We need a floor-standing, enclosed vacuum tissue processor for hospital pathology labs. Staff load the day's cassettes in the evening and want them dehydrated, cleared and in wax by morning, without breathing solvent. A run is 200 standard cassettes (40 x 28 x 6 mm), about 3 kg wet, kept moving gently. It uses six alcohols, three clearing agents and three paraffin waxes that set at about 56 °C, 5 litres to a charge, and the spent wax has to be caught. Users also want six 5 litre bottles of their own at the front (190 x 130 x 300 mm, 45 mm necks), plus one spare line. The process works between -0.35 and +0.35 bar.

The labs give us 230 V and 1220 W, and no extraction duct. Spills must stay inside and away from the electrics. If the mains fails we need half an hour to get the samples safely under liquid. The load must stand still while the chamber is open, and the lid must stay where it's left, because people have their hands full. Programmes and records travel on 3.5 inch floppies (drive 101.6 x 25.4 mm); the lab plugs in its own monitor.

It has to roll through an 800 mm doorway, be no deeper than 700 mm and no higher than 1350 mm shut, and weigh at most 140 kg dry. Empty, it shouldn't tip when someone shoves its top with 200 N. We'll build 400 a year. I want a works cost near €6,000 and no more than €150,000 in tooling.

## Design

**Twenty liquids, one pot**

I count the lines first: nine solvents, three waxes, one way out for spent wax and seven lines to the front, which makes twenty. The cassettes stay in one closed chamber and the liquids come to them. Vacuum draws a liquid up and pressure sends it back. From the tanks' feet to the highest working level is 0.98 m, or 9.6 kPa even for water, so 35 kPa leaves about 25 kPa for flow.

Twenty solenoid valves on a manifold would do the selecting. They would also need twenty coils and drivers, and a common pipe that carries each liquid into the next and in which wax can set. A rotary valve beside the chamber removes the coils but keeps the pipe. So I make the chamber's floor the valve: twenty 8 mm ports on an 80 mm radius, and a stainless 316 disc with one port turning over them. Half-way between two ports, 4 mm of land lies between the disc's opening and the nearest port's mouth, so every line is shut there. Under the disc a PTFE ring with a single hole also caps the other nineteen ports.

The chamber is about 204 mm in bore. Between the disc and the top working level, 150 mm higher, it holds π x 1.02² x 1.5 = 4.9 litres. Six half baskets stand in it in three layers.

I consider welding the vessel from stainless sheet, but twenty port bosses, five feet, a row of sensor bosses and a spill rim would all be welded on and then trued. One compression mould in glass-filled phenolic gives them all at once, and at 400 a year it is the tool most worth buying. The wall is 7 mm with 1° of draft. The valve's seat is moulded 0.5 mm full and then machined flat and round, because a moulded floor won't seal against sliding PTFE.

**One motor for stirring and selecting**

A second motor for the valve would need its own gearbox and mounting. Instead the drive shaft runs inside the valve's hollow shaft, on two 6001 bearings, and carries a lug that swings freely for 100° between two teeth. Swings inside that arc stir the baskets; turning further takes the valve along. A slotted disc with forty edge slots reports each port and each land.

Indexing is done with the chamber vented. With PTFE friction at 0.1, the rim ring takes 560 N x 0.096 m, the port seal 255 N x 0.080 m and the thrust ring 815 N x 0.030 m, together about 10 N m. The motor gives 0.16 N m x 250 at half efficiency, or 20 N m, at 12 rpm. The shaft is 12 mm, and beside its keyseat a 9.5 mm circle remains. Taking only that circle, indexing gives 59 MPa in shear. The controller limits the current, so a stall gives 22 N m and 131 MPa. That is over the 118 MPa or so at which annealed 316 yields in shear. The real section is larger than the circle, but the keyseat is a notch, so the shaft needs a stronger stainless or a lower current limit, and its fatigue has to be worked out.

**The lid**

The window is toughened glass, 238 x 10 mm. With the vacuum relief valve at its limit of 0.4 bar, and support at 114 mm radius, its stress is 1.24 x 0.04 x 114²/10² = 6.4 MPa. Under 35 kPa of pressure the gasket's inner lip, at 109 mm radius, encloses 1310 N, of which about 620 N reaches the latch. Nothing yet stops a hand from drawing it under pressure, so it needs a lock that frees only when the chamber is vented. Its place beside the front post, its drive and its state in a mains failure have to be worked out. The lid's weight makes 3.8 N m about its hinge. Two friction inserts of 3.5 N m are to hold it at any angle and serve as the hinge pins too. Their friction grows with length, so they are 35 mm long, where 25 mm would give 2.5 N m; at 10 mm across they fit the 15 mm thick lid. Gas struts would need room beside the chamber. A magnet and reed switch enable the motor's bridge directly, without software.

**Wax that must not set**

Three stainless baths stand in an oven under the deck, each 6.0 litres to the brim with a 250 W mat beneath. Their lines fall all the way from the chamber and carry heater sleeves, and the four wax ports have heated brass fittings. A 100 W mat under the disc, fed through slip rings, and two 60 W mats round the wall warm the chamber before a fill. Spent wax drops into a 7.5 litre polypropylene tray that slides out under the oven.

**Tanks, spills and air**

Nine flat HDPE tanks stand side by side at the rear on a 72 mm pitch, 646 mm in all. Flat sides bulge, so six moulded eyes tie them together. Blow moulding suits 3600 tanks a year. They stand in a 200 mm deep stainless bund, and the bottles stand over a stainless spill tray. On the deck a kerb and a full-height divider fence off the electrics.

With no duct in the lab, the machine filters its own air through two cartridges. A blower from the chamber's rim and a fan from the bottle bay and oven bring 200 l/min each. The exhaust fan is rated at 500, so the filter box should leak inward.

**Cabinet and money**

The carcass is folded mild steel, 1.5 and 2 mm, welded on a 3 mm base and powder coated. It needs no tooling. The top cover and console are vacuum formed in ABS over one raised tool each; injection moulds of that size would use up the tooling money. Two-pack polyurethane keeps solvent off the ABS. Motor, pump, air valves, sensors, computer and floppy drive are bought.

Liquid lines are 10 x 8 mm tube, held at the chamber's ports by push-in fittings, and the bottles' hoses are fluoroelastomer with ear clamps. Cables cross the divider through an edged window. Plugs that look alike have one pin-out, so a swapped lead does no harm.

**Building and servicing**

The carcass is welded and coated, then air unit and electrics go in from the back and the oven from the front. The chamber is built on the bench with rotor, motor and lid, lowered through the top plate and held by five M5 screws. Doors, top cover and filter unit follow. The bund and tanks go in from behind, and eight screws close the back panel. Filters, wax tray and spill tray come out at the front.

**Against the brief**

- Cassettes: 37 in each half basket makes 222. To be tested with real cassettes. Whether a run ends by morning isn't shown: soaks, fills and melting have to be added up.
- Liquids and spare line: met, with twenty lines, tanks of 5.5 litres and baths of 6.0 for a charge of 5. The tray holds more than one charge of spent wax. Whether wax stays liquid all the way is to be tested.
- Bottles: six fit by footprint (570 x 260 mm on a 636 x 278 mm floor). Height is missed for four of them, which stand wholly or partly under the wax tray, where 272 mm is clear; as drawn, bottles of at most 240 mm fit there. The left dip tubes, 268 mm long, leave only 4 mm there for a hose, and the two middle ones, 353 mm long, can't stand upright, so even for such bottles all four must be shorter, with elbows. For 300 mm the oven and all above it must rise 60 mm, and the dip tubes below be resized and end in elbows, since only 32 mm is left over a bottle for cap and hose. The way of those hoses past the wax tray has to be worked out.
- Pressure range: to be tested. At the vacuum relief limit I estimate that the disc lifts 0.18 mm of its O-ring's 0.5 mm squeeze.
- Power: to be tested. Three baths would take 750 W and the 24 V side takes 17 A, or 408 W; with the supply's losses that is about 1220 W, with nothing spare and without charging the batteries. Each bath has its own relay channel, so the controller always keeps one waiting, which brings the sum to 970 W but melts the wax later.
- Mains failure: without heaters the load is about 6 A on 7 Ah. Half an hour looks possible, to be tested. Wax in the chamber could set meanwhile, so its cooling time has to be worked out.
- Load still, lid held: both are to be tested. The switch cuts the motor only as the lid opens, so the latch's lock must also wait for the load to stop. The inserts give 7 N m against 3.8. Two inserts of 2.5 N m may give only about 4 N m at the low end of their tolerance, and wear could then drop the glass on fingers. With 3.5 N m each it is 5.6 in all at the low end. Wear and stopping time are to be tested, and the 35 mm length is to be confirmed with the inserts' maker.
- Fumes: missed while a hand can draw the latch under pressure, otherwise to be tested. The filter door has no gasket and relies on the inward draught. The blower draws air through the slip rings' room. Whether that keeps vapour from their sparks, what does so at the motors, and the cartridges' life are still to be worked out.
- Spills: missed at the bund, otherwise to be tested. The spill tray holds 65 x 28.4 x 4.6 cm, or 8.5 litres, empty. Six bottles standing 14 mm deep in it take 2.1 and the grid 0.3, which leaves 6.1, more than one full bottle. With tray and grid both 10 mm lower it would be only 4.3. The bund has about 4 litres free round the tanks, and a line could lose 4.9, so it must be deeper.
- Floppy and monitor: met, with a 102.4 x 26.2 mm opening for the 101.6 x 25.4 mm drive and a VGA socket at the back.
- Size: met against 800, 700 and 1350 mm, at 713 mm wide, about 625 mm deep with the castors swung out, and about 1182 mm high, or 1242 with the oven raised.
- Mass: met. The specification is 107 kg; my sum of the pieces is nearer 122 kg, still under 140.
- Tipping: castors at the base's edges give an estimated 240 N, or 228 at 1242 mm. To be tested.
- Cost: not costed. Parts, labour and tools must be priced against €6,000 and €150,000. The shared motor, folded steel, formed covers and single vessel mould serve it.

Other weak spots: about 5 ml of liquid stays in the gutter round the disc, the lid's glass is unheated and will collect wax, and only seal friction holds the valve in place. Before release I must settle the carry-over, a way to warm the glass, and whether the valve needs a detent.

**Tall bottles, an unlocked latch**

The model that follows has neither the raised oven with its new dip tubes nor the latch's lock. Its shaft is still the weak one, and its bund the shallow one. All four hold up its release.

design.py (build123d, millimetres) builds the pieces and their assembly, and ends with product, the parts list, where each made piece names the folder of its shop programs. Part 1 of 5:

FILE: design.py
"""Enclosed vacuum tissue processor: a floor cabinet with one chamber, whose floor is a twenty-port rotary valve."""
import functools
import math

from build123d import *


# ---------------------------------------------------------------- directions and small tools

RIGHT, LEFT, REAR, FRONT, UP, DOWN = (1, 0, 0), (-1, 0, 0), (0, 1, 0), (0, -1, 0), (0, 0, 1), (0, 0, -1)
STANDING, HANGING = (Align.CENTER, Align.CENTER, Align.MIN), (Align.CENTER, Align.CENTER, Align.MAX)
CLEAR = {3: 3.4, 4: 4.5, 5: 5.5}  # ISO 273 medium clearance holes
PITCH = {3: 0.5, 4: 0.7, 5: 0.8}
RUN_OUT = 2.5  # of a tap drill, past the thread
FINE_D, FINE_PITCH, FINE_DEPTH = 10, 1, 8  # M10 x 1, for fittings and sensors
CLINCH_HOLE, SMALL_CLINCH_HOLE = 5.4, 4.2  # for M4 and M3 self-clinching nuts
EDGE_BREAK, FINE_BREAK = 0.3, 0.2  # the chamfer on cut edges that a hand meets; drawn where it is brushed on at the bench, and left to the program where the mill cuts it


def seat(x, y, z, way=UP):
    """A place whose z axis points out of the work."""
    return Location(Plane((x, y, z), z_dir=way))


def polar(radius, degrees):
    return radius * math.cos(math.radians(degrees)), radius * math.sin(math.radians(degrees))


def circle_of(radius, count, z, first=0, way=UP):
    return [seat(*polar(radius, first + 360 * k / count), z, way) for k in range(count)]


def at_angles(radius, angles, z, way=UP):
    return [seat(*polar(radius, angle), z, way) for angle in angles]


def behind(places, grip):
    """The seats of the nuts for screws that pass through grip."""
    return [place * Pos(0, 0, -grip) * Rot(180, 0, 0) for place in places]


def sunk(places, depth):
    return [place * Pos(0, 0, -depth) for place in places]


def within(frame, places):
    return [frame * place for place in places]


def block(x, y, z, mode=Mode.ADD):
    with Locations((sum(x) / 2, sum(y) / 2, sum(z) / 2)):
        Box(abs(x[1] - x[0]), abs(y[1] - y[0]), abs(z[1] - z[0]), mode=mode)


def bore(places, d, depth):
    with Locations(*places):
        Cylinder(d / 2, depth, align=HANGING, mode=Mode.SUBTRACT)


def cored(places, d, depth):
    """A moulded hole: d at its bottom, and drafted toward its mouth."""
    with Locations(*places):
        Cone(d / 2, d / 2 + depth * math.tan(math.radians(0.7)), depth, align=HANGING, mode=Mode.SUBTRACT)


def drill(places, d, depth):
    """A blind hole that ends in the drill's point."""
    bore(places, d, depth)
    with Locations(*sunk(places, depth)):
        Cone(0, d / 2, 0.3 * d, align=HANGING, mode=Mode.SUBTRACT)


def tap(places, size, depth, pitch=None):
    drill(places, size - (pitch or PITCH[size]), depth + RUN_OUT)
    bore(places, size, depth)


def post(places, d, height, taper=0):
    with Locations(*places):
        if taper:
            Cone(d / 2, d / 2 - height * math.tan(math.radians(taper)), height, align=STANDING)
        else:
            Cylinder(d / 2, height, align=STANDING)


def window(place, width, height, radius=3, depth=8):
    """A rounded opening, cut both ways from the place."""
    with BuildSketch(mode=Mode.PRIVATE) as opening:
        RectangleRounded(width, height, radius)
    extrude(place * opening.sketch, depth, both=True, mode=Mode.SUBTRACT)


def facing_front(x, y, z):
    return Location(Plane((x, y, z), x_dir=RIGHT, z_dir=FRONT))


def facing_side(x, y, z):
    return Location(Plane((x, y, z), x_dir=REAR, z_dir=RIGHT))


def outline(points, plane=Plane.XZ):
    """A closed outline; a third number at a point rounds that corner."""
    with BuildSketch(mode=Mode.PRIVATE) as sketch:
        with BuildLine():
            Polyline(*[p[:2] for p in points], close=True)
        make_face()
        for p in points:
            if len(p) > 2:
                fillet(sketch.vertices().sort_by_distance((p[0], p[1], 0))[0], p[2])
    return plane * sketch.sketch


def hexagon(across_flats, z):
    with BuildSketch(mode=Mode.PRIVATE) as sketch:
        RegularPolygon(across_flats / 2, 6, major_radius=False)
    return Plane.XY.offset(z) * sketch.sketch


def ring_profile(inner, outer, z0, z1):
    return [(inner / 2, z0), (outer / 2, z0), (outer / 2, z1), (inner / 2, z1)]


def sector(radii, angles, z, mode=Mode.ADD):
    start = Plane(x_dir=(*polar(1, angles[0]), 0), z_dir=(*polar(1, angles[0] - 90), 0), origin=(0, 0, 0))
    revolve(outline(ring_profile(2 * radii[0], 2 * radii[1], *z), start), Axis.Z, angles[1] - angles[0], mode=mode)


def strip(t, points):
    """The outline of sheet folded along a square-cornered middle line, with an inside radius of t."""
    path = [Vector(*p) for p in points]
    runs = [(b - a).normalized() for a, b in zip(path, path[1:])]
    across = [Vector(-r.Y, r.X) * (t / 2) for r in runs]
    sides = []
    for side in (1, -1):
        edge = [tuple(path[0] + across[0] * side)[:2]]
        for k in range(1, len(path) - 1):
            inside = runs[k - 1].cross(runs[k]).Z * side > 0
            edge.append((*tuple(path[k] + (across[k - 1] + across[k]) * side)[:2], t if inside else 2 * t))
        sides.append(edge + [tuple(path[-1] + across[-1] * side)[:2]])
    return sides[0] + sides[1][::-1]


def fold(t, points, x=None, y=None, z=None):
    """Sheet folded along points, which lie in the two axes other than the one that gives its length."""
    span, plane, way = (x, Plane.YZ, RIGHT) if x else (y, Plane.XZ, REAR) if y else (z, Plane.XY, UP)
    extrude(Pos(Vector(way) * min(span)) * outline(strip(t, points), plane), abs(span[1] - span[0]), dir=way)


def pan(t, floor, x, y, z, walls, closed=False):
    """A sheet with its outer face on the side named by floor, and walls of the given outside heights; closed corners butt."""
    size, normal = {"x": x, "y": y, "z": z}, floor[1]
    rise, face = -1 if floor[0] == "+" else 1, size[normal]
    flat = {a: (min(size[a]) + 2 * t * ("-" + a in walls), max(size[a]) - 2 * t * ("+" + a in walls)) for a in "xyz" if a != normal}
    block(**flat, **{normal: (face, face + rise * t)})
    for side, height in walls.items():
        axis, along = side[1], next(a for a in flat if a != side[1])
        edge, inward = (max(size[axis]), -1) if side[0] == "+" else (min(size[axis]), 1)
        line = [(edge + inward * 3 * t, face + rise * t / 2), (edge + inward * t / 2, face + rise * t / 2), (edge + inward * t / 2, face + rise * height)]
        fold(t, [p if axis < normal else p[::-1] for p in line], **{along: flat[along]})
        if closed:
            short = 0 if axis > along else t + 0.45
            ears = (min(size[along]) + short * ("-" + along in walls), max(size[along]) - short * ("+" + along in walls))
            block(**{axis: (edge, edge + inward * t), along: ears, normal: (face + rise * (2 * t + 1), face + rise * height)})


def break_edges(edges, size=EDGE_BREAK):
    """Breaks the long ones of these cut edges."""
    chamfer(ShapeList(edges).filter_by(lambda edge: edge.length > 2 * HEAVY), size)


def corner_edges(folded):
    """The cut edges at the outside of the corners of a pan whose floor faces the front."""
    edges = folded.edges().filter_by(Axis.Y)
    return list(dict.fromkeys(edge for across in (Axis.X, Axis.Z) for end in (0, -1) for edge in edges.group_by(across)[end]))


def rim_and_corners(folded):
    return [*folded.edges().group_by(Axis.Y)[-1], *corner_edges(folded)]


def trough(t, half, y, z):
    """Floor, front and back of a tray in one piece; its two flat ends are welded on."""
    front, back, floor = y[0] + t / 2, y[1] - t / 2, z[0] + t / 2
    fold(t, [(front, z[1]), (front, floor), (back, floor), (back, z[1])], x=(t - half, half - t))


def trough_end(t, y, z):
    extrude(outline([(y[0], z[0], 2 * t), (y[1], z[0], 2 * t), (y[1], z[1]), (y[0], z[1])], Plane.YZ), t, dir=RIGHT)


# ---------------------------------------------------------------- sizes: carcass

THIN, LIGHT, PANEL_T, HEAVY, BASE_T = 1.0, 1.2, 1.5, 2.0, 3.0  # sheet thicknesses
HALF, FRAME_Y, BACK_Y = 350, 22, 571  # the doors' faces lie at y = 0
CASTOR_H = 64  # 50 mm machine castors
PLINTH_Z = CASTOR_H + BASE_T
RAIL_Z = (713, 751)
DECK_Z = RAIL_Z[0] + HEAVY
TOP_Z = 1075
ROOF_Z = TOP_Z - HEAVY
FLANGE = 20
INSIDE = HALF - PANEL_T
BULKHEAD_Y = 305
DIVIDER_X, MULLION = -12, 27
CASTORS = [Pos(x, y, CASTOR_H) * Rot(0, 0, -90) for x in (-305, 305) for y in (21, 550)]  # at the base's edges, against tipping
CASTOR_PLATE, CASTOR_HOLES, CASTOR_TRAIL, WHEEL_R = 3, (13, 22), 15, 25
CASTOR_NUTS = [c * seat(a * CASTOR_HOLES[0], b * CASTOR_HOLES[1], -CASTOR_PLATE, DOWN) for c in CASTORS for a in (-1, 1) for b in (-1, 1)]
STIFFENER_Y, STIFFENER = (110, 450), (520, 50, 25)  # length, width, depth
BACK_SCREWS = [seat(x, BACK_Y + LIGHT, z, REAR) for x in (-338, 338) for z in (110, 400, 680, 1030)]
BLANK_SCREW = seat(-47, BULKHEAD_Y, 160, FRONT)
DECK_BACK = BACK_Y - PANEL_T
KERB_Y, LINE_WINDOW = 190, (110, 185)  # kerb and divider fence the electrics off from the liquid lines, which cross in front of the kerb
STOP_AT, STOP_CUT = facing_side(HALF, 240, 1000), (22, 28.5)  # the stop switch

# ---------------------------------------------------------------- sizes: doors and front

DOOR_T, DOOR_GAP, HEAD_GAP, PIVOT_IN, WASHER_T = 18, 3, 3.5, 7, 1.6
PIVOT_X = HALF - PIVOT_IN
DOOR_W = HALF - DOOR_GAP / 2
FREE_EDGE = PIVOT_IN - DOOR_W  # of a right-hand door, from its pivot
SKIN, DOOR_BACK = -PIVOT_IN + PANEL_T, DOOR_T - PIVOT_IN
LOWER_Z, UPPER_Z = PLINTH_Z + WASHER_T, RAIL_Z[1] + WASHER_T
LOWER_H, UPPER_H = RAIL_Z[0] - HEAD_GAP - LOWER_Z, ROOF_Z - HEAD_GAP - UPPER_Z
LOWER_OPEN, UPPER_OPEN, DOOR_MOST = 197, 192, 213
LEFT_DOOR = Pos(-PIVOT_X, PIVOT_IN, LOWER_Z) * Rot(0, 0, -LOWER_OPEN)
RIGHT_DOOR = Pos(PIVOT_X, PIVOT_IN, LOWER_Z) * Rot(0, 0, LOWER_OPEN)
FILTER_DOOR = Pos(PIVOT_X, PIVOT_IN, UPPER_Z) * Rot(0, 0, UPPER_OPEN)
PIVOT_HOLE, PIVOT_SHORT, PIVOT_LONG, BARREL_L = 6.4, 10, 70, 62
BARREL_D, BARREL_Z = 2 * (PIVOT_IN - PANEL_T), PIVOT_LONG - WASHER_T - BARREL_L - 0.8
BASE_PIVOTS = [seat(x, PIVOT_IN, PLINTH_Z) for x in (-PIVOT_X, PIVOT_X)]
RAIL_PIVOTS = [seat(x, PIVOT_IN, RAIL_Z[0], DOWN) for x in (-PIVOT_X, PIVOT_X)]
LONG_PIVOT, ROOF_PIVOT = seat(PIVOT_X, PIVOT_IN, RAIL_Z[1]), seat(PIVOT_X, PIVOT_IN, ROOF_Z, DOWN)
PIVOT_PASS, PIVOT_BOSS_L, PIVOT_BOSSES = 5.1, 8, behind([*RAIL_PIVOTS, LONG_PIVOT], HEAVY)
LOCK_IN, CRANK_R, LOCK_TURN = 26, 10, 90
LOCK = Location(Plane((FREE_EDGE + LOCK_IN, -PIVOT_IN, LOWER_H / 2), x_dir=LEFT, z_dir=REAR))  # y up, z into the door
LOCK_D, LOCK_FLATS, ROD_W, ROD_LEVEL, CRANK_PIN = 16, 13.5, 10, 11.3, 4
CRANK_AT = polar(CRANK_R, -LOCK_TURN / 2)
ROD_STROKE = -2 * CRANK_AT[1]
STUD_Y, STUD_NECK, STUD_NECK_H = (70, 270), 5.8, 2.4
ROD_TURNS = [LOCK, LOCK * Rot(0, 0, 180)]
GUIDE_STUDS = [turn * Pos(0, y, 0) for turn in ROD_TURNS for y in STUD_Y]
LOCK_SLOT = (DOOR_GAP / 2 + LOCK_IN, ROD_LEVEL + HEAVY / 2)
LIP_W, LIP_Z = 12, (50, LOWER_H - 5)
POCKET_X, POCKET_Z, POCKET_DEPTH, POCKET_TAPE = (-275, -25), (339, 585), 4, 6
GUIDE_X, GUIDE_H = (-268, -112), 225
CATCH = (24, 17, 60)  # wide, deep, high
CATCH_HOLES, CATCH_HOLE_Y = 20, 7
DOOR_CATCH = Pos(FREE_EDGE + PANEL_T, FRAME_Y - PANEL_T - PIVOT_IN, 178)
PULL_W, PULL_X, PULL_H, PULL_DEPTH, PULL_LIP = 30, (5, 27), 30, 14, 5  # the filter door's catch is its finger pull too
# The front panel hangs on two pins; two screws from the bottle bay hold it down on the rail
PANEL_X, PANEL_SCREW_Y, PANEL_TOP, PANEL_SWING = (-300, -50), 11, ROOF_Z - 2, 4
PANEL_PINS = [seat(x, PANEL_SCREW_Y, TOP_Z, DOWN) for x in PANEL_X]
PANEL_SCREWS = [seat(x, PANEL_SCREW_Y, RAIL_Z[1] - HEAVY, DOWN) for x in PANEL_X]


def catch_screws(wall):
    return [seat(-wall, -CATCH[1] + CATCH_HOLE_Y, z, LEFT) for z in (-CATCH_HOLES, CATCH_HOLES)]


# ---------------------------------------------------------------- sizes: filter bay

FASCIA_Y, FASCIA_X = FRAME_Y - PANEL_T, (0, 333)
BAY_X, BAY_Z, BAY_BACK = (18, 318), (811.5, 974), 180
BAY_MIDDLE = sum(BAY_X) / 2
BOX_Z = (757, 1036)
FILTER, FILTER_Z = (298, 155, 40), (812, 932)
FILTERS = [Pos(BAY_MIDDLE, FRAME_Y, z) for z in FILTER_Z]
SHELF_LEG, SHELF_RIM = 14, 11  # the shelves leave the air no way round the filters
FILTER_SEAL, FILTER_SEAL_SQUEEZE = (4, 20), 1  # thickness and height of the lip that shuts the slot over the upper filter, behind the fascia
MULLION_SCREWS = [seat(8, FASCIA_Y, z, FRONT) for z in (765, 850, 1018)]
SIDE_SCREW_X, SIDE_SCREW_Z = 326, (850, 985)
SIDE_SCREWS = [seat(SIDE_SCREW_X, FASCIA_Y, z, FRONT) for z in SIDE_SCREW_Z]
FLOPPY = (101.6, 145, 25.4)  # 3.5 inch drive bay
FLOPPY_AT = Pos(99, FASCIA_Y, 1055)
CRADLE_EAR, CRADLE_H = 71.5, 25
CRADLE_SCREWS = [FLOPPY_AT * seat(x, 0, 0, FRONT) for x in (-CRADLE_EAR, CRADLE_EAR)]
FLOPPY_SCREWS = [seat(side * (FLOPPY[0] / 2 + LIGHT), y, 5 - FLOPPY[2] / 2, (side, 0, 0)) for side in (-1, 1) for y in (25, 115)]  # its standard side holes, 5 above its base
RATING_PLATE, RATING_PLATES = (80, 35, 0.5), [facing_front(x, FASCIA_Y, 1016) for x in (93, 235)]
# A fan on the box's floor draws the bottle bay, and through the flap the wax oven, by a duct through the deck
FAN, FAN_HOLES, FAN_AT = (80, 25), 71.5, Pos(245, 76, BOX_Z[0] + LIGHT)
DUCT_D, DUCT_WALL, DUCT_HOLE, BAY_DUCT_Z = 50, 2, 55, (706, 760)
DUCT_GROMMETS = [seat(FAN_AT.position.X, FAN_AT.position.Y, DECK_Z), seat(FAN_AT.position.X, FAN_AT.position.Y, BOX_Z[0], DOWN)]
FAN_LEAD_D, FAN_LEAD_AT = 4, seat(FAN_AT.position.X, BAY_BACK, FAN_AT.position.Z + FAN[1] / 2, REAR)
FAN_SCREWS = [FAN_AT * seat(a * FAN_HOLES / 2, b * FAN_HOLES / 2, FAN[1]) for a in (-1, 1) for b in (-1, 1)]
FUME_D, BLOWER, BLOWER_FLANGE, BLOWER_TAIL = 25, (46, 43), (70, 46, 3), 22
BLOWER_AT = facing_front(58, BAY_BACK, 783) * Rot(0, 180, 0)  # it blows into the room under the lower filter
BLOWER_FEET = [seat(x, 0, BLOWER_FLANGE[2]) for x in (-29, 29)]
PURGE_TEE, PURGE_BRANCH = (17, 29, 47), (23, 26)  # the ends of its socket, body and tail; the place and reach of its branch
PURGE_TEE_AT = BLOWER_AT * Pos(0, 0, BLOWER[1] + BLOWER_TAIL - PURGE_TEE[0])
# The exhaust fan draws more than blower and fume fan bring, so that the filter door leaks inward; its duct leaves by the back panel
EXHAUST_FAN, EXHAUST_FLANGE, EXHAUST_AT = (58, 40), (88, 58, 3), facing_front(235, BAY_BACK, 1003) * Rot(0, 180, 0)
EXHAUST_FEET = [seat(x, 0, EXHAUST_FLANGE[2]) for x in (-37, 37)]
EXHAUST_DUCT_L, VENT_SLOTS = 362, [(170, 900), (-170, 990), (0, 560)]
AIR_D, AIR_TAIL, EXHAUST_HOLE = 8, 6, 12  # every air line is 8 x 6 tube
EXHAUSTS = [seat(110 + 22 * k, BAY_BACK, 785, REAR) for k in range(3)]  # pressure, vent and relief valves end in the room under the lower filter
# So does the tanks' vent line, 15 x 12, which crosses under the deck and rises through it
VENT_D, VENT_TAIL, VENT_BORE, VENT_RISER = 15, 12.5, 10.5, (300, 150, 660)
VENT_GROMMETS = [seat(VENT_RISER[0], BULKHEAD_Y, VENT_RISER[2], FRONT), seat(*VENT_RISER[:2], DECK_Z), seat(*VENT_RISER[:2], BOX_Z[0], DOWN)]

# ---------------------------------------------------------------- sizes: bottle bay, wax oven, tanks

TRAY_HALF, TRAY_Y, TRAY_Z = 326, (DOOR_T, BULKHEAD_Y - 0.5), (PLINTH_Z, PLINTH_Z + 47)  # with grid and six bottles in it, it holds 6.1 litres
GRID_HALF, GRID_Y, GRID_H = 318, (DOOR_T + 4.5, BULKHEAD_Y - 4), 32
GRID_HOLE, GRID_PITCH, GRID_COUNT, GRID_FIRST = 22, (54, 53), (11, 5), 42
DRAIN_SCREW = seat(40, TRAY_Y[0], 88, FRONT)
OVEN_X, OVEN_Y, OVEN_Z = (-318, 76), (60, 400), 447
OVEN_MIDDLE, OVEN_HALF = sum(OVEN_X) / 2, (OVEN_X[1] - OVEN_X[0]) / 2
OVEN_SCREWS = [seat(OVEN_MIDDLE + side * (OVEN_HALF - 11), y, DECK_Z) for side in (-1, 1) for y in (105, 385)]
FLAP_AXIS, FLAP_TOP, FLAP_MOST = (OVEN_Y[0] - 2.5, 552), 706, 171
PIANO = (384, 16, 0.8, 12, 4.4)  # length, leaf, thickness, knuckle length, knuckle diameter
PIANO_AT = Pos(OVEN_MIDDLE, *FLAP_AXIS)
HANDLE_X, HANDLE_Z, HANDLE_OUT = (-312, -16), 668, 14
FLAP_HOLE, FLAP_PITCH = 4, 12
OVEN_CATCH = Pos(OVEN_X[1] - LIGHT, OVEN_Y[0] + THIN, 660) * Rot(0, 0, 180)
PAD_T, MAT_T = 5, 1.5
PAD_Z = OVEN_Z + LIGHT
BATH, BATH_PITCH, BATH_TAB = (116, 310, 170), 130, 24
BATHS = [Pos(OVEN_MIDDLE + k * BATH_PITCH, OVEN_Y[1] - THIN, PAD_Z + PAD_T + MAT_T) for k in (-1, 0, 1)]
BATH_SIDES = [bath * Pos(x, 0, 0) for bath in BATHS for x in (-BATH[0] / 2 - THIN, BATH[0] / 2)]
BATH_SCREW = seat(0, THIN, BATH[2] + BATH_TAB / 2, REAR)
OVEN_EARTH = facing_front(50, OVEN_Y[1], 655) * Rot(0, 180, 0)
BATH_EARTH = facing_front(24, 0, BATH[2] + BATH_TAB / 2) * Rot(0, 180, 0)  # each bath has an earth screw of its own, reached through the oven's back
WASTE_LINE = (OVEN_MIDDLE - BATH_PITCH / 2, 129)
WASTE, WASTE_RIM, WASTE_WALL, WASTE_LIP, WASTE_DRAFT = (392, 345, 52), 9, 3, 3.3, 4
WASTE_DISH, WASTE_SLOPE = 20, 62  # with its dished floor it holds 7.5 litres, and a bath of wax stands 16 under the brim
WASTE_TOP = OVEN_Z - 3
WASTE_AT = Pos(OVEN_MIDDLE, OVEN_Y[1] - THIN - 0.3 - WASTE[1] / 2, WASTE_TOP - WASTE_WALL) * Rot(180, 0, 0)
RUNNER_L = 320
# No wax is discarded unless this sensor sees the tray, and has seen it taken out since the last time
TRAY_SENSOR, TRAY_SENSOR_AT, SENSOR_TAB = (20, 12, 6), facing_front(35, OVEN_Y[1] - THIN, 422), (30, 20)
TRAY_RUNNERS = [Pos(x, sum(OVEN_Y) / 2, WASTE_TOP - WASTE_LIP) * Rot(0, 0, turn) for x, turn in zip(OVEN_X, (0, 180))]
BUND_T, BUND_HALF, BUND_Y, BUND_Z = 0.8, 328, (326, 570), (PLINTH_Z, PLINTH_Z + 200)  # round the tanks; it holds one 5 litre charge
TANK, TANK_WALL, TANK_NECK, TANK_PITCH, TANK_Y = (70, 240, 475), 2.5, (40, 20), 72, sum(BUND_Y) / 2  # 5.5 litres each
TANK_STEP, NECK_Y, PICK_UP_Y = (-23, 300), 70, -8  # where the low front part ends, which stands under the oven, and its height; the pick-up tube passes behind the eyes
TANK_EYE, TANK_EYES = (24, 44), [(-42, 85), (-42, 200), (38, 85), (38, 200), (38, 305), (38, 395)]  # they tie the two sides together: a full tank bulges under 1 a side
TANKS = [Pos((k - 4) * TANK_PITCH, TANK_Y, PLINTH_Z + BUND_T) for k in range(9)]
TANK_TOP = TANK[2] + TANK_NECK[1]
TANK_CAPS, BUNG_H, VENT_TEE = [tank * Pos(0, NECK_Y, TANK_TOP) for tank in TANKS], 18, (20, 9, 16)  # half length, y and z of the tee on each bung
VENT_SOCKET, VENT_ELBOW = (17, 10), (8, 24)  # diameter and depth of the sockets of cap and elbow; the reach and height of the elbow's tail
VENT_ENDS = [TANK_CAPS[0] * seat(-VENT_TEE[0], *VENT_TEE[1:], LEFT), TANK_CAPS[-1] * Pos(*VENT_TEE)]
LINE_D, DIP_WALL, HOSE_D, HOSE_BORE, HOSE_LAP = 10, 1, 13, 9.5, 15
LINE_BEND = 3.25  # the radius of pipes and cables, in diameters
UNION_D, UNION_THREAD, UNION_PORT = 12, 10, 13  # M12 x 1
# Each dip tube: its union in the deck, its lower end, a point that it leans toward, its length, and its cap's distance from the lower end.
DIP_TUBES = {
    # The lower ends hang just above the spill tray's rim, which passes under them
    "left front": ((-334, 75), (-177.5, 45.1, 119.6), (-312, 72, 378), 268, 244),
    "left rear": ((-334, 140), (-177.6, 140, 119.6), (-313, 140, 376), 268, 249),
    "middle red": ((92, 90), (60.9, 97, 119), (88, 97, 472), 353, 245),
    "middle blue": ((107, 135), (111.8, 174.5, 118.9), (105, 130, 468), 353, 242),
    "right blue": ((217, 112), (208.3, 249.5, 118.9), (218, 197, 524), 408, 280),
    "right red": ((228, 175), (230.9, 292.1, 118.9), (229, 229, 522), 408, 322),
    "right green": ((262, 160), (274.9, 213.1, 118.9), (273, 171, 383), 268, None),
}
# Every hose has the slack to let its tube stand on the floor of a bottle; these hang bowed to one side or the other by so much
HOSE_BOWS = {"middle red": -44, "middle blue": 44, "right blue": -18, "right red": -22, "right green": 52}
TUBE_AT = {name: seat(*end, Vector(lean) - Vector(end)) for name, (_, end, lean, _, _) in DIP_TUBES.items()}
CAP_AT = {name: TUBE_AT[name] * Pos(0, 0, tube[4]) for name, tube in DIP_TUBES.items() if tube[4]}
UNIONS = [Pos(*tube[0], DECK_Z) * Rot(0, 0, 0 if tube[0][0] < 0 else 180) for tube in DIP_TUBES.values()]
CLAMP_W, CLAMP_T, CLAMP_BITE = 7, 0.6, 0.2  # ear clamps at both ends of each hose
HOSE_CLAMPS = [place for union, (name, tube) in zip(UNIONS, DIP_TUBES.items())
               for place in (union * Pos(0, 0, -UNION_THREAD - HOSE_LAP / 2), TUBE_AT[name] * Pos(0, 0, tube[3] - HOSE_LAP / 2))]
CAP_D, CAP_H, CAP_WALL = 50, 22, 2  # for a 5 litre bottle's 45 mm neck
BUSH_D, BUSH_L = 13, 7  # the rubber bush by which a cap grips its tube

# ---------------------------------------------------------------- sizes: chamber; z = 0 is the top of its floor

CHAMBER_X, CHAMBER_Y, FLOOR_Z = -168, 205, 877
CHAMBER = Pos(CHAMBER_X, CHAMBER_Y, FLOOR_Z)
BORE_R, WALL, RIM_Z, TILT, DRAFT = 100.5, 7, 249, 9, 1
SLOPE, RAW_TOP = math.tan(math.radians(DRAFT)), 300  # wall, posts and ribs rise so high, and are cut back to the top panel
PANEL = Pos(0, 0, RIM_Z) * Rot(TILT, 0, 0)  # the top panel's face
ARC_Y = 35  # the centre of the front arcs of lid, upstand and panel
PANEL_SHAPE, UPSTAND_OUT, UPSTAND_IN, UPSTAND_H = (154, 164, 206), (144, 157, 197), (138, 151, 191), 14  # half width, rear, front radius
PANEL_BAY, BAY_OUT, BAY_IN = (44, -176), (41, -173), (35, -167)  # half width and front of the bay in which the upstand passes round the keeper
BEAD_H, BEAD_GAP, PORT_RIB, SENSOR_WEB = 3, 24, (4, 4), (5, 120)  # the bead under the upstand, the ring between the ports, the web between the sensors
PORTS, PORT_R, PORT_D, PORT_LEAD, PORT_BOSS = 20, 80, 8, 0.5, (24, 11)
PORT_THREAD, PORT_PITCH, PORT_TAP, FITTING_THREAD, FITTING_H = 14, 1.5, 10.5, 8, 16
PORT_SEATS = circle_of(PORT_R, PORTS, -WALL - PORT_BOSS[1], way=DOWN)
PORT_AT, PORT_END = [(CHAMBER_X + p.position.X, CHAMBER_Y + p.position.Y) for p in PORT_SEATS], FLOOR_Z - WALL - PORT_BOSS[1] - FITTING_H
# Each wax line: its port, and where it drops through the deck. It falls all the way, and is heated down to the baths' rims
WAX_LINES = {"left": (13, PORT_AT[13]), "waste": (14, WASTE_LINE), "middle": (15, (-155, 105)), "right": (16, (-35, 102))}
SLEEVE_BORE, SLEEVE_D, SLEEVE_END, SLEEVE_HOLE = 10.6, 15, 632, 20
WAX_GROMMETS = [seat(*at, DECK_Z) for _, at in WAX_LINES.values()]
# The wax ports have brass fittings with a heated collar, which keep the bore at 58 C or more up to the port seal
WAX_PORTS, PORT_HEATER_D = [port for port, _ in WAX_LINES.values()], 21
# Two lagged mats bring the wall and the sensors' bosses up to wax heat before a fill
JACKET_T, JACKET_Z, JACKET_TAB, JACKET_GAP = 7.5, (5, 190), (16, 241), 2  # the tab's angle and top; degrees from the middle to each edge
FLOOR_BORE, COLLAR = 49.2, (59, 5)
# The seat of the port seal and the rim ring is moulded full, and floor and wall are cut in one set-up, flat and round within 0.03
VALVE_SEAT_R, VALVE_SEAT_H, SEAT_STOCK = 32, 12, 0.5
POSTS, POST_D, RIB_T = [(-137, 55), (137, 55), (-137, -75), (137, -75), (0, -138)], 16, 6
POST_Z, RIB_BLEND, WALL_BLEND = TOP_Z - FLOOR_Z, 5, WALL / 2
BOLT_PAD, BOLT_CHANNEL = ((26, 78), (128, 152)), (72, 139.5, 14)  # under the hinge bar: x and y of each pad; end, middle and width of the channel for its bolts
POST_SEATS = [seat(x, y, POST_Z, DOWN) for x, y in POSTS]
INSERT, INSERT_THREAD = (7.4, 10), 8  # hole and length; self-tapping, M8 x 1 outside
SENSOR_Z, SENSOR_D, SENSOR_BOSS, BOSS_END, SENSOR_FLANGE = (76, 127, 173, 227), 20, 26, 136, 1.5
STRIP_Y = BOSS_END + SENSOR_FLANGE + 0.2
SENSOR_SEATS = [seat(0, BOSS_END, z, REAR) for z in SENSOR_Z]
STRIP_SEATS = [seat(0, STRIP_Y, (a + b) / 2, REAR) for a, b in zip(SENSOR_Z, SENSOR_Z[1:])]
THERMISTOR_SEAT, AIR_SEAT, AIR_TAP = seat(0, 118, 49, REAR), seat(0, BOSS_END, 253, REAR), 10
FUME_AT, FUME_END = (108, 110), 228  # downdraught spigot
REED_AT, MAGNET_AT = (-105, -100), (-97, -100)  # the magnet lies over one end of the reed
BRUSH_Z, BOARD_T = 3, 1.6
FLOOR_SCREWS = circle_of(61, 3, BRUSH_Z + BOARD_T, 90)
# The blower draws air through the slip ring's room, in by one tube and out by the other, which is flush and drains any seepage to the leak trap
WEEP_D, WEEP_WALL, WEEP_L, WEEP_HOLE, WEEP_R, WEEP_ANGLES = 6, 0.5, 30, 6.1, 60, (189, 63)
WEEPS = [seat(*polar(WEEP_R, angle), z, DOWN) for angle, z in zip(WEEP_ANGLES, (0, BRUSH_Z / 2))]
WIRE_R, WIRE_ANGLE, WIRE_HOLE, WIRE_D = 45, 27, 8, 1.8
WIRE_AT, WIRE_PADS = polar(WIRE_R, WIRE_ANGLE), [polar(WIRE_R, WIRE_ANGLE + side * 2) for side in (1, -1)]
RING_R, RING_H, RING_CORD, RING_GROOVE = (92.3, 99.9), 11, 3, 3.9  # in hot wax the PTFE takes up 0.45 of its 0.6 play a side
RING_FLOAT = 0.2  # the rim ring rides on its floor O-ring, which presses it to the disc; the deepest vacuum lifts the disc by 0.18 of the 0.5 squeeze
WALL_CORD, WALL_GROOVE_R, WALL_GROOVE_Z, FLOOR_GROOVE_R, FLOOR_GROOVE_H = 3.5, 97.6, (4.2, 8.8), 95.6, 2.5
DISC_R, DISC_RIM, DISC_TOP, DISC_UNDER, HUB_R = 98, 22, 24.5, 17.5, 33
RECESS_R, RECESS_Z, DISC_BORE, HUB_BORE, SHAFT_TOP = 28.5, 21, 19, 49, 16
# The port seal is a PTFE ring with one hole: it turns with the disc and caps the other nineteen ports, so that no line opens into the heater's room
SEAL_R, SEAL_T, CHANNEL_W, CHANNEL_Z = (71, 89), 4, 10, 14
RIDGE_R, RIDGE_Z, PILOT_R, PILOT_Z = (68.5, 91), SEAL_T + 0.5, SEAL_R[0] - 0.2, 1.5  # the disc's ridge over it, and the lip that centres it
SEAL_GROOVE_Z, PORT_GROOVE, PORT_RING = SEAL_T + 2, (10.4, 16.8), (11, 2.5)  # an O-ring round the port and foam elsewhere press it down
BACKING_W, BACKING_T, BACKING_GAP = 9, 3, 12  # width, free thickness, and degrees from the port to each end
DOWEL_D, DOWEL_L, DOWEL_IN, DOWEL_HOLE, SEAL_NOTCH = 3, 8, 5, 6.5, 1.1
SEAL_DOWEL = seat(1 - SEAL_R[1], 0, RIDGE_Z, DOWN)
DISC_SCREWS = at_angles(19, (45, 135, 225, 325), RECESS_Z)  # one is out of step, so that the disc fits one way only
SLIP_RING, BRUSH_PLATE, TRACK_R = (50, 134), (62, 134), (42, 53)
TRACK_W, TRACK_T = 4, 0.5  # silvered rings, soldered to the slip ring board, take the brushes' wear
SLIP_SCREWS = circle_of(29, 3, RING_H - BOARD_T, 60, DOWN)
BRUSH_ANGLES = (150, 270)
BRUSHES = [seat(*polar(r, a), BRUSH_Z + BOARD_T) for r in TRACK_R for a in BRUSH_ANGLES]
HOLLOW_D, HOLLOW_END, THREAD_D, THREAD_PITCH, THREAD_TOP, RELIEF = 48.9, -36, 45, 1.5, -20, (42.8, 2.65)
BEARING_D, BEARING_W, LAND_D, LAND_Z = 28, 8, 19, (-14, -6)  # 6001
HUB_GROOVE = (45.8, 12, 2.65)  # root diameter, lower flank, width
PIN_PRESS, SEAT_PRESS = 0.02, 0.015  # under size, for dowels and key, and for the bearings' outer rings
LUG_D, LUG_W, LUG_Z, LUG_PLAY, FREE_ARC = 24, 12.5, (LAND_Z[0] + 0.5, LAND_Z[1] - 0.5), 0.25, 100  # the drive shaft's lug swings freely between two teeth
SHAFT_D, SHAFT_Z, CLIP_GROOVE = 12, (-68, 22), (11.5, 1.1)
CLIP_Z = (LAND_Z[0] - BEARING_W - 1, LAND_Z[1] + BEARING_W)
SEAL_RACE = (15, 12)  # diameter and length of the hardened ring that the shaft seal's lips run on
KEY, KEY_Z, KEYSEAT_DEPTH, MOTOR_KEY = (4, 25), -53.5, 2.5, 22  # DIN 6885 A 4 x 4 x 25
AGITATOR_R, AGITATOR_Z, AGITATOR_BOSS = 28, (21.8, 25.3), (18, 15.5)
PRONG_D, PRONG_H, PRONG_AT = 6, 13, [polar(23, a) for a in (-15, 15, 165, 195)]
SHAFT_FLATS, FLATS_Z, FLATS_PLAY, SOCKET_R = 9.5, 15.2, 0.1, 1.3
PLATE_D, PLATE_Z, PLATE_BORE, PLATE_RECESS = 133, (-14, -WALL), 50, (110, 2)
THRUST, PRELOAD_WASHER, NUT = (49.3, 69, -19, PLATE_Z[0]), (45.5, 73, -23, -19), (57, -35, -23)
NUT_LOCK = seat(-NUT[0] / 2, 0, (NUT[1] + NUT[2]) / 2, LEFT)
CODE_D, CODE_T, CODE_BORE, CODE_SLOT = 100, 0.8, 27, (1.5, 4, 8)  # slot width, depth, depth of the home slot
CODE_SCREWS = at_angles(18, (60, 130, 270), HOLLOW_END - CODE_T, DOWN)  # out of step; two dowels clock the coded disc
CODE_DOWELS = circle_of(18, 2, HOLLOW_END, way=DOWN)
FORK_X, FORK_Z, FORK_HALF = (43, 58), HOLLOW_END - CODE_T / 2, 13
BRACKET_SCREWS = [seat(47, y, PLATE_Z[0] - PANEL_T, DOWN) for y in (-8, 8)]
FORK_SCREWS = [seat(FORK_X[1] + PANEL_T, y, FORK_Z, RIGHT) for y in (-8, 8)]
PILLAR_L = 80
PILLARS = circle_of(60, 4, PLATE_Z[0], 45, DOWN)
MOTOR_Z = PLATE_Z[0] - PILLAR_L - BASE_T
MOTOR_PILOT, MOTOR_HOLES, MOTOR_AT = 30, 30, Pos(0, 0, MOTOR_Z) * Rot(0, 0, 20)  # its worm passes between two pillars
MOTOR_SCREWS = within(MOTOR_AT, circle_of(MOTOR_HOLES, 4, BASE_T))
COUPLING_D, COUPLING_Z, KEYWAY_W, KEYWAY_TO = 25, (-92, -40), 4.05, 7.8  # keyway D10
COUPLING_SCREWS = [seat(COUPLING_D / 2, 0, z, RIGHT) for z in (KEY_Z, -81)]
BASKET_R, BASKET_WALL_R, BASKET_H, BASKET_SPAN, BASKET_GAP, BASKET_HALF = 97, 92, 47, 87, 1, 88
TAB_AT, TAB_HALF, TAB_H, WALL_SLOTS, WALL_SLOT = (-45, 45), 3, 2.5, range(-77, 78, 14), (2.5, 12, 38)
BASKET_Z = AGITATOR_Z[1] + PANEL_T
CARRIER_R, CARRIER_LUG = 99, (8, 7)  # the bore centres the carrier over the prongs; width and height of the lugs that hold the lowest baskets on it
STEM_HALF, STEM_FOOT, STEM_H, STEM_GRIP = 35, 45, 198, (54, 24)  # the carrier's lifting stem stands between the half baskets; its grip stays above the wax
BASKETS = [Pos(0, 0, BASKET_Z + k * BASKET_H) * Rot(0, 0, turn) for k in range(3) for turn in (0, 180)]

# ---------------------------------------------------------------- sizes: lid, in the top panel's frame, shut

LID_SHAPE, LID_W, LID_OPEN = (130, 130, 186), (5, 20), 105
HINGE_V, HINGE_W, LUG_X, LUG_END, INSIDE_R = 140, sum(LID_W) / 2, 94, 147.5, 3.2
LID = CHAMBER * PANEL * Pos(0, HINGE_V, HINGE_W) * Rot(-LID_OPEN, 0, 0) * Pos(0, -HINGE_V, -HINGE_W)
APERTURE, GLASS, GLASS_W, POCKET_D, CLAMP_BORE = 188, (238, 10), 6, 244, 234
CUSHION_W = GLASS_W + GLASS[1]
LID_SCREWS = [seat(*polar(133, a), LID_W[0] - PANEL_T, DOWN) for a in (32, 57, 123, 148, 213, 250, 290, 327)]
# Two torque inserts of 3.5 N m are the hinge's pins, and hold the lid's 3.8 N m at any angle
INSERT_D, INSERT_L, INSERT_SHAFT, INSERT_REACH, INSERT_PRESS = 10, 35, 6, 15, 0.03
BAR_HALF, BAR_SIDE, BAR_BEVEL, BOLT_TAP = LUG_X - 0.5, 8, 3.5, 11
LEAN = math.radians(LID_OPEN - 90)
BAR_TOP = HINGE_W + (HINGE_V - LID_SHAPE[1] - BAR_SIDE * math.sin(LEAN)) / math.cos(LEAN)  # its rear edge stops the lid past centre
BAR_SECTION = [(HINGE_V - BAR_SIDE, 0), (HINGE_V + BAR_SIDE, 0), (HINGE_V + BAR_SIDE, BAR_TOP), (HINGE_V - BAR_SIDE + BAR_BEVEL, BAR_TOP), (HINGE_V - BAR_SIDE, BAR_TOP - BAR_BEVEL)]
LID_PIVOTS = [seat(side * LID_SHAPE[0], HINGE_V, HINGE_W, (side, 0, 0)) for side in (-1, 1)]
BAR_ENDS = sunk(LID_PIVOTS, LID_SHAPE[0] - BAR_HALF)
BAR_BOLTS = [seat(x, HINGE_V, -WALL, DOWN) for x in (-62, -21, 21, 62)]
# The latch: a bevelled bolt that snaps under the keeper, and is drawn back by its knob.
KNOB_V, STEM_D, KNOB_D, KNOB_W, KNOB_H = -140, 12, 23, LID_W[1] + 0.15, 24
KNOB = Pos(0, KNOB_V, 0)
BOLT_HALF, BOLT_V, BOLT_W, BOLT_BEVEL, BOLT_PLAY = 16, (-157.5, -130), (3, 9), 4.5, 0.15
LATCH_TRAVEL, BOLT_ROOM = 5.5, 6
LATCH_SCREW, LATCH_CSK = seat(0, KNOB_V, BOLT_W[0], DOWN), 11.2
SPRING_D, SPRING_WIRE, SPRING_COILS, SPRING_FREE, SPRING_BORE = 3, 0.35, 26, 30, (3.3, 16)
SPRING_HOLES = [seat(x, BOLT_V[1], 6.5, REAR) for x in (-9.5, 9.5)]
SPRING_SEATS, SPRING_FITTED = sunk(SPRING_HOLES, SPRING_BORE[1]), SPRING_BORE[1] + BOLT_ROOM
KEEPER_V, KEEPER_HALF, KEEPER_H, KEEPER_SLOT, KEEPER_LEAD = (-165, -153), 33, 14, (19.5, BOLT_W[1] + 0.25), 2
KEEPER_BOLTS = [seat(x, sum(KEEPER_V) / 2, -WALL, DOWN) for x in (-26, 26)]

# ---------------------------------------------------------------- sizes: top covers

COVER_HALF, COVER_Y, COVER_Z, COVER_WALL, COVER_DRAFT = 355, (-4, 576), TOP_Z + 0.5, 3.5, 3
WORKTOP_Z, PLATEAU_Z, HUMP_X, HUMP_W = 1097, 1171, (22, 7), UPSTAND_H + 0.5 + COVER_WALL
OPENING = (138, 149, 193)
LATCH_NOTCH = (48, -163, 5)  # width, front and corner radius of the notch through which the latch bolt passes as the lid snaps shut
CONSOLE_X, CONSOLE_Y, CONSOLE_FRONT, CONSOLE_SLOPE, CONSOLE_WALL = (28, 344), (298, 565), 29, 13, 2.7
CONSOLE_FACE = Pos(sum(CONSOLE_X) / 2, CONSOLE_Y[0], WORKTOP_Z + CONSOLE_FRONT) * Rot(CONSOLE_SLOPE, 0, 0)
RECESS, RECESS_V = (256, 130, 3), 98
KEYPAD_AT = CONSOLE_FACE * Pos(0, RECESS_V, -RECESS[2])
KEYPAD, KEY_COUNT, KEY_PITCH = (244, 118, 1.2), 8, 29
KEYPAD_LEAD, LEAD_HOLE = (KEYPAD_AT.position.X, round(KEYPAD_AT.position.Y)), 12
LEAD_SEATS = [seat(CHAMBER_X + REED_AT[0], CHAMBER_Y + REED_AT[1] + 2, TOP_Z), seat(*KEYPAD_LEAD, TOP_Z)]
COVER_POST_D = 25
SHORT_POSTS = [Pos(x, y, TOP_Z) for x in (50, 310) for y in (45, 530)]
TALL_POSTS = [Pos(x, 530, TOP_Z) for x in (-310, -35)]
MIDDLE_POST = Pos(180, 150, TOP_Z)  # it props the worktop
COVER_SCREWS = [place * seat(0, 0, -HEAVY, DOWN) for place in SHORT_POSTS + TALL_POSTS]

# ---------------------------------------------------------------- sizes: on the deck, all

LINE_SLOT, LINE_SLOT_AT = (236, 26, 10), seat(-174, TANK_Y, DECK_Z - HEAVY / 2)
LOOM_WINDOW, LOOM_WINDOW_AT = (220, 260, 10), facing_side(DIVIDER_X + HEAVY / 2, 420, 895)
PUMP_AT, MANIFOLD_AT, TRAP_AT, POT_AT = Pos(-275, 515, DECK_Z), Pos(-125, 545, DECK_Z), Pos(-70, 488, DECK_Z), Pos(-280, 340, DECK_Z)
LEAK_TRAP, LEAK_TAILS, LEAK_AT = (36, 40), (-9, 9), Pos(-288, 195, DECK_Z)
SUPPLY_AT, CONTROLLER_AT, TERMINAL_AT = Pos(280, 322, DECK_Z), Pos(100, 490, DECK_Z + 10), Pos(298, 486, DECK_Z)
SUPPLY = (115, 215, 50)
RELAYS, FUSES_AT, FUSES = [Pos(x, 476, DECK_Z) for x in (200, 250)], Pos(150, 414, DECK_Z), (60, 30, 20)
COMPUTER, COMPUTER_AT, SOCKET_WINDOW = (160, 115, 40), Pos(180, 511, ROOF_Z) * Rot(0, 180, 0), (90, 24)  # it hangs under the top plate, with its sockets at the back panel
BATTERY, BATTERY_PAD, STRAP_AT = (65, 151, 94), 3, Pos(151, 295, DECK_Z)
BATTERIES = [STRAP_AT * Pos(side * BATTERY[0] / 2, 0, 0) for side in (-1, 1)]
FUSE_HOLDER, FUSE_AT = (14, 34, 16), STRAP_AT * Pos(-20, -15, BATTERY[2] + BATTERY_PAD + PANEL_T)
INLET_AT, INLET_CUT, INLET_FOOT = facing_front(265, 565, 775) * Rot(0, 180, 0), (47.5, 27.5), 545
HEATER_HOLE, HEATER_GROMMET = (215, 530), 25
EARTHS, TAG_T, SERRATED = [seat(335, y, DECK_Z) for y in (540, 510, 480)], 0.8, (4.3, 8, 0.5)  # a screw each for the inlet, the terminal block and the oven
FOOT_T = 2
PUMP_FEET = [seat(x, y, FOOT_T) for x in (-50, 50) for y in (-38, 38)]
TRAP_FEET = [seat(x, 0, FOOT_T) for x in (-31, 31)]
LEAK_FEET = [seat(0, y, FOOT_T) for y in (-26, 26)]
SUPPLY_FEET = [seat(x, y, FOOT_T) for x in (-40, 40) for y in (-115, 115)]
RELAY_FEET = [seat(0, y, FOOT_T) for y in (-23.8, 23.8)]
TERMINAL_FEET = [seat(0, y, FOOT_T) for y in (-34, 34)]
FUSES_FEET = [seat(x, 0, FOOT_T) for x in (-38, 38)]
COMPUTER_FEET = [seat(x, y, FOOT_T) for x in (-88, 88) for y in (-40, 40)]
STRAP_FEET = [seat(x, y, PANEL_T) for x in (-35, 35) for y in (-88, 88)]
BATTERY_TABS = (44, -60)  # their pitch and their place along the battery
INLET_FEET = [seat(INLET_AT.position.X + x, INLET_FOOT + 7, DECK_Z + HEAVY) for x in (-32, 32)]
DECK_SCREWS = [*within(PUMP_AT, PUMP_FEET), *within(TRAP_AT, TRAP_FEET), *within(SUPPLY_AT, SUPPLY_FEET), *(r * f for r in RELAYS for f in RELAY_FEET),
               *within(TERMINAL_AT, TERMINAL_FEET), *within(FUSES_AT, FUSES_FEET), *within(STRAP_AT, STRAP_FEET), *INLET_FEET, *within(LEAK_AT, LEAK_FEET)]
MANIFOLD, GALLERY_Z, VALVE_PITCH = (120, 30, 25), 11, 36  # each valve can be turned in beside the next
MANIFOLD_SCREWS = [seat(52, 10, MANIFOLD[2]), seat(-52, -10, MANIFOLD[2])]
VALVE_SEATS = [seat(k * VALVE_PITCH, 0, MANIFOLD[2]) for k in (-1, 0, 1)]
GALLERY_ENDS = [seat(side * MANIFOLD[0] / 2, 0, GALLERY_Z, (side, 0, 0)) for side in (-1, 1)]
# The chamber works between -0.35 and +0.35 bar; one relief valve limits the pressure and one the vacuum
RELIEF_SEATS = [seat(side * VALVE_PITCH / 2, -MANIFOLD[1] / 2, GALLERY_Z, FRONT) for side in (-1, 1)]
POT_D, POT_H, POT_BORE, POT_FLOOR, POT_CAP, POT_TAP = 50, 90, 34, 18, (6, 10), 10
SPOT_FACE, FLOAT = (19, 2), (28, 30)  # a flat seat for each barb's sealing ring; the float displaces 18 ml
POT_PORTS = [seat(0, side * (POT_D / 2 - SPOT_FACE[1]), z, (0, side, 0)) for side, z in ((-1, 70), (1, 24))]  # the alcohol rises past the float on its way to the chamber
CAP_GROOVE, CAP_SCREWS, CAP_TAP = (30.8, 83, 2.7), circle_of(21, 2, POT_H + POT_CAP[0]), 8  # root diameter, lower flank, width
POT_SCREWS = [seat(0, y, -HEAVY, DOWN) for y in (-14, 14)]
CONTROLLER = (140, 100)
CONTROLLER_HOLES = [seat(a * (CONTROLLER[0] / 2 - 5), b * (CONTROLLER[1] / 2 - 5), 0) for a in (-1, 1) for b in (-1, 1)]
# The controller's plugs: reference, what it serves, JST series, ways, place of pin 1 on the board. Plugs of one series and count have one pin-out, so that a swapped lead does no harm.
PLUG_PITCH = {"VH": 3.96, "XA": 2.5, "XH": 2.5, "PH": 2}
PLUGS = {"J1": ("supply", "VH", 2, (50, -43)), "J2": ("motor", "VH", 3, (34, -43)),
         "J3": ("pump", "XA", 2, (18, -43)), "J5": ("fan", "XA", 3, (-16, -43)), "J4": ("valves", "XA", 4, (-2, -43)),
         "J12": ("hydrometer", "XH", 2, (8, 43)), "J18": ("mains present", "XH", 2, (49, 43)), "J19": ("leak", "XH", 2, (25, 19)),
         "J10": ("pressure", "XH", 3, (-17, 43)), "J20": ("waste tray", "XH", 3, (35, 19)),
         "J7": ("valve fork", "XH", 4, (-54, -43)), "J13": ("keypad", "XH", 4, (19, 43)), "J15": ("encoder", "XH", 4, (-62, 0)),
         "J8": ("levels", "XH", 6, (-54, 43)), "J6": ("relays", "XH", 7, (-38, -43)),
         "J11": ("lid", "PH", 2, (-3, 43)), "J14": ("computer", "PH", 3, (35, 43)), "J9": ("thermistors", "PH", 4, (-33, 43)), "J17": ("outer baths", "PH", 4, (10, 19))}

HEATER_LEAD_R, HEATER_LEAD_ANGLES = 62, (84, 96)  # from the slip ring up to the disc's mat


# ---------------------------------------------------------------- carcass

def make_base():
    with BuildPart() as base:
        block((-HALF, HALF), (0, BACK_Y), (CASTOR_H, PLINTH_Z))
        fillet(base.edges().filter_by(Axis.Z), 2)
        bore(sunk(CASTOR_NUTS, CASTOR_PLATE), 5, BASE_T)
        bore(BASE_PIVOTS, PIVOT_PASS, BASE_T)
        window(seat(*LOCK_SLOT, PLINTH_Z), ROD_W + 3, 4, 1)
    return base.part


def make_base_stiffener(brushed=True):
    length, width, depth = STIFFENER
    with BuildPart() as stiffener:
        pan(HEAVY, "-z", (-length / 2, length / 2), (-width / 2, width / 2), -depth, {"-y": depth, "+y": depth})
        if brushed:
            break_edges(stiffener.faces().filter_by(Axis.X).edges())
    return stiffener.part


def side_panel(side, brushed):
    with BuildPart() as panel:
        pan(PANEL_T, "+x" if side > 0 else "-x", side * HALF, (FRAME_Y, BACK_Y), (PLINTH_Z, ROOF_Z), {"-y": FLANGE, "+y": FLANGE, "+z": FLANGE})
        if side > 0:
            for z in SIDE_SCREW_Z:  # tabs for the filter fascia
                block((SIDE_SCREW_X - 6, HALF - FLANGE), (FRAME_Y, FRAME_Y + PANEL_T), (z - 10, z + 10))
            bore(SIDE_SCREWS, CLINCH_HOLE, 4)
            window(STOP_AT, *STOP_CUT, 0.3)
        bore(BACK_SCREWS, CLINCH_HOLE, 4)
        if brushed:
            break_edges(panel.edges().filter_by(Axis.Z).filter_by(lambda edge: abs(side * edge.center().X - HALF + FLANGE) < 0.01))
    return panel.part


def make_left_side(brushed=True):
    return side_panel(-1, brushed)


def make_right_side(brushed=True):
    return side_panel(1, brushed)


def make_bulkhead():
    with BuildPart() as bulkhead:
        pan(PANEL_T, "-y", (-INSIDE, INSIDE), BULKHEAD_Y, (PLINTH_Z, RAIL_Z[0]), {"-x": FLANGE, "+x": FLANGE, "-z": FLANGE})
        window(facing_front(OVEN_MIDDLE, BULKHEAD_Y, RAIL_Z[0]), 2 * OVEN_HALF + 5, 2 * (RAIL_Z[0] - WASTE_TOP + WASTE[2] + WASTE_DISH + 4))
        bore([BLANK_SCREW], CLINCH_HOLE, PANEL_T)
        bore(VENT_GROMMETS[:1], SLEEVE_HOLE, PANEL_T)
    return bulkhead.part


DECK_NUTS, BOARD_NUTS = ([seat(p.position.X, p.position.Y, RAIL_Z[0], DOWN) for p in places]
                         for places in ([*DECK_SCREWS, *within(MANIFOLD_AT, MANIFOLD_SCREWS), *EARTHS], within(CONTROLLER_AT, CONTROLLER_HOLES)))


def make_deck():
    rim = RAIL_Z[1] - RAIL_Z[0]
    with BuildPart() as deck:
        pan(HEAVY, "-z", (-INSIDE, INSIDE), (FRAME_Y + PANEL_T, DECK_BACK), RAIL_Z[0], dict.fromkeys(("-x", "+x", "-y", "+y"), rim))
        window(LINE_SLOT_AT, *LINE_SLOT)
        bore(UNIONS, UNION_D + 0.5, HEAVY)
        bore([*WAX_GROMMETS, VENT_GROMMETS[1]], SLEEVE_HOLE, HEAVY)
        bore(DUCT_GROMMETS[:1], DUCT_HOLE, HEAVY)
        bore([seat(*HEATER_HOLE, DECK_Z)], HEATER_GROMMET, HEAVY)
        bore(OVEN_SCREWS + within(POT_AT, POT_SCREWS), CLEAR[4], HEAVY)
        bore(DECK_NUTS, CLINCH_HOLE, HEAVY)
        bore(BOARD_NUTS, SMALL_CLINCH_HOLE, HEAVY)
    return deck.part


def make_divider():
    rear = DECK_BACK - HEAVY
    with BuildPart() as divider:
        pan(HEAVY, "-x", DIVIDER_X, (FRAME_Y, rear), (DECK_Z, ROOF_Z), {"-y": MULLION, "+z": FLANGE})
        fillet(divider.edges().filter_by(Axis.X).group_by(Axis.Z)[0].sort_by(Axis.Y)[-1], HEAVY)
        block((DIVIDER_X, DIVIDER_X + MULLION), (FRAME_Y, FRAME_Y + 8), (DECK_Z, RAIL_Z[1] + 1), Mode.SUBTRACT)
        window(facing_side(DIVIDER_X, sum(LINE_WINDOW) / 2, DECK_Z), LINE_WINDOW[1] - LINE_WINDOW[0], 60, 5)
        window(LOOM_WINDOW_AT, *LOOM_WINDOW)
        bore(MULLION_SCREWS, CLINCH_HOLE, 4)
    return divider.part


def make_kerb():
    left, right = DIVIDER_X + HEAVY, INSIDE - HEAVY
    with BuildPart() as kerb:
        extrude(outline([(left, DECK_Z), (right, DECK_Z, HEAVY), (right, RAIL_Z[1]), (left, RAIL_Z[1])], Plane.XZ.offset(-KERB_Y)), PANEL_T, dir=REAR)
    return kerb.part


DRIVER_HOLE, DRIVER_HOLES = 11, [seat(x, PANEL_SCREW_Y + 1, RAIL_Z[0], DOWN) for x in PANEL_X]  # the driver's way to the panel screws


def make_rail(brushed=True):
    with BuildPart() as rail:
        pan(HEAVY, "-y", (-HALF, HALF), 0, RAIL_Z, dict.fromkeys(("-x", "+x", "-z", "+z"), FRAME_Y), closed=True)
        bore([*RAIL_PIVOTS, LONG_PIVOT], PIVOT_PASS, HEAVY)
        bore(PANEL_SCREWS, CLEAR[4] + 0.5, HEAVY)
        bore(DRIVER_HOLES, DRIVER_HOLE, HEAVY)
        window(seat(*LOCK_SLOT, RAIL_Z[0]), ROD_W + 3, 4, 1)
        if brushed:
            break_edges(corner_edges(rail))
            openings = rail.faces().filter_by(Axis.Z).sort_by(Axis.Z)[0].inner_wires()
            break_edges([edge for wire in openings if wire.length > math.pi * PIVOT_HOLE for edge in wire.edges()], FINE_BREAK)
            for arc in rail.edges().filter_by(GeomType.CIRCLE).filter_by(lambda edge: abs(edge.radius - 2 * HEAVY) < 0.01):  # the bends' ends, in the corner reliefs
                with BuildSketch(Plane(arc @ 0, x_dir=arc @ 0 - arc.arc_center, z_dir=arc % 0)):
                    RegularPolygon(FINE_BREAK, 4)
                sweep(path=arc, mode=Mode.SUBTRACT)
    return rail.part


def make_top_plate():
    with BuildPart() as plate:
        block((-HALF, HALF), (0, BACK_Y), (ROOF_Z, TOP_Z))
        fillet(plate.edges().filter_by(Axis.Z), 2)
        bore([seat(CHAMBER_X, CHAMBER_Y, TOP_Z)], 246, HEAVY)  # passes the wall heaters
        window(seat(CHAMBER_X, CHAMBER_Y + 135, TOP_Z), 150, 140, 10)  # passes bosses and motor, and lets a key reach the hinge bar's bolts
        bore([seat(p.position.X, p.position.Y - 6, TOP_Z) for p in within(CHAMBER * PANEL, KEEPER_BOLTS)], 14, HEAVY)  # and the keeper's
        bore([seat(CHAMBER_X + FUME_AT[0], CHAMBER_Y + FUME_AT[1], TOP_Z)], FUME_D + 13, HEAVY)
        bore(LEAD_SEATS, LEAD_HOLE, HEAVY)
        bore(sunk(within(CHAMBER, POST_SEATS), -HEAVY), CLEAR[5] + 0.5, HEAVY)
        bore(COVER_SCREWS, CLEAR[4] + 0.5, HEAVY)
        bore(sunk(PANEL_PINS, -HEAVY), 4, HEAVY)
        bore(sunk(within(COMPUTER_AT, COMPUTER_FEET), FOOT_T), CLINCH_HOLE, HEAVY)
        bore([ROOF_PIVOT], PIVOT_PASS, HEAVY)
    return plate.part


PIVOT_BOSS = [(2.5, 0), (3.3, 0), (4.5, 1.2), (4.5, PIVOT_BOSS_L), (2.5, PIVOT_BOSS_L)]  # its foot clears the rail's bends


def make_pivot_boss():
    with BuildPart() as boss:
        revolve(outline(PIVOT_BOSS), Axis.Z)
    return boss.part


def make_back_panel():
    with BuildPart() as panel:
        block((-HALF, HALF), (BACK_Y, BACK_Y + LIGHT), (PLINTH_Z, ROOF_Z))
        fillet(panel.edges().filter_by(Axis.Y), 3)
        with BuildSketch(Plane.XZ.offset(-BACK_Y)):
            with Locations(*VENT_SLOTS), GridLocations(14, 0, 18, 1):
                SlotOverall(70, 5, rotation=90)
        extrude(amount=-LIGHT, mode=Mode.SUBTRACT)
        window(INLET_AT, 66, 42, depth=10)
        bore([EXHAUST_AT * Pos(0, 0, BACK_Y + LIGHT - BAY_BACK)], DUCT_D + 2, LIGHT)
        window(facing_front(COMPUTER_AT.position.X, BACK_Y, ROOF_Z - COMPUTER[2] / 2), *SOCKET_WINDOW)
        bore(BACK_SCREWS, CLEAR[4] + 1, LIGHT)
    return panel.part


def make_front_panel(brushed=True):
    with BuildPart() as panel:
        pan(PANEL_T, "-y", (-HALF, -DOOR_GAP / 2), 0, (RAIL_Z[1], PANEL_TOP), dict.fromkeys(("-x", "+x", "-z", "+z"), DOOR_T), closed=True)
        bore(PANEL_SCREWS, CLINCH_HOLE, 4)
        bore(sunk(PANEL_PINS, -10), CLEAR[4] + 0.5, 10)
        if brushed:
            break_edges(rim_and_corners(panel))
    return panel.part


# ---------------------------------------------------------------- doors, drawn shut about their pivots

def door_pan(hand, height):
    pan(PANEL_T, "-y", (hand * FREE_EDGE, hand * PIVOT_IN), -PIVOT_IN, (0, height), dict.fromkeys(("-x", "+x", "-z", "+z"), DOOR_T), closed=True)
    bore(door_pivots(height), PIVOT_HOLE, PANEL_T)
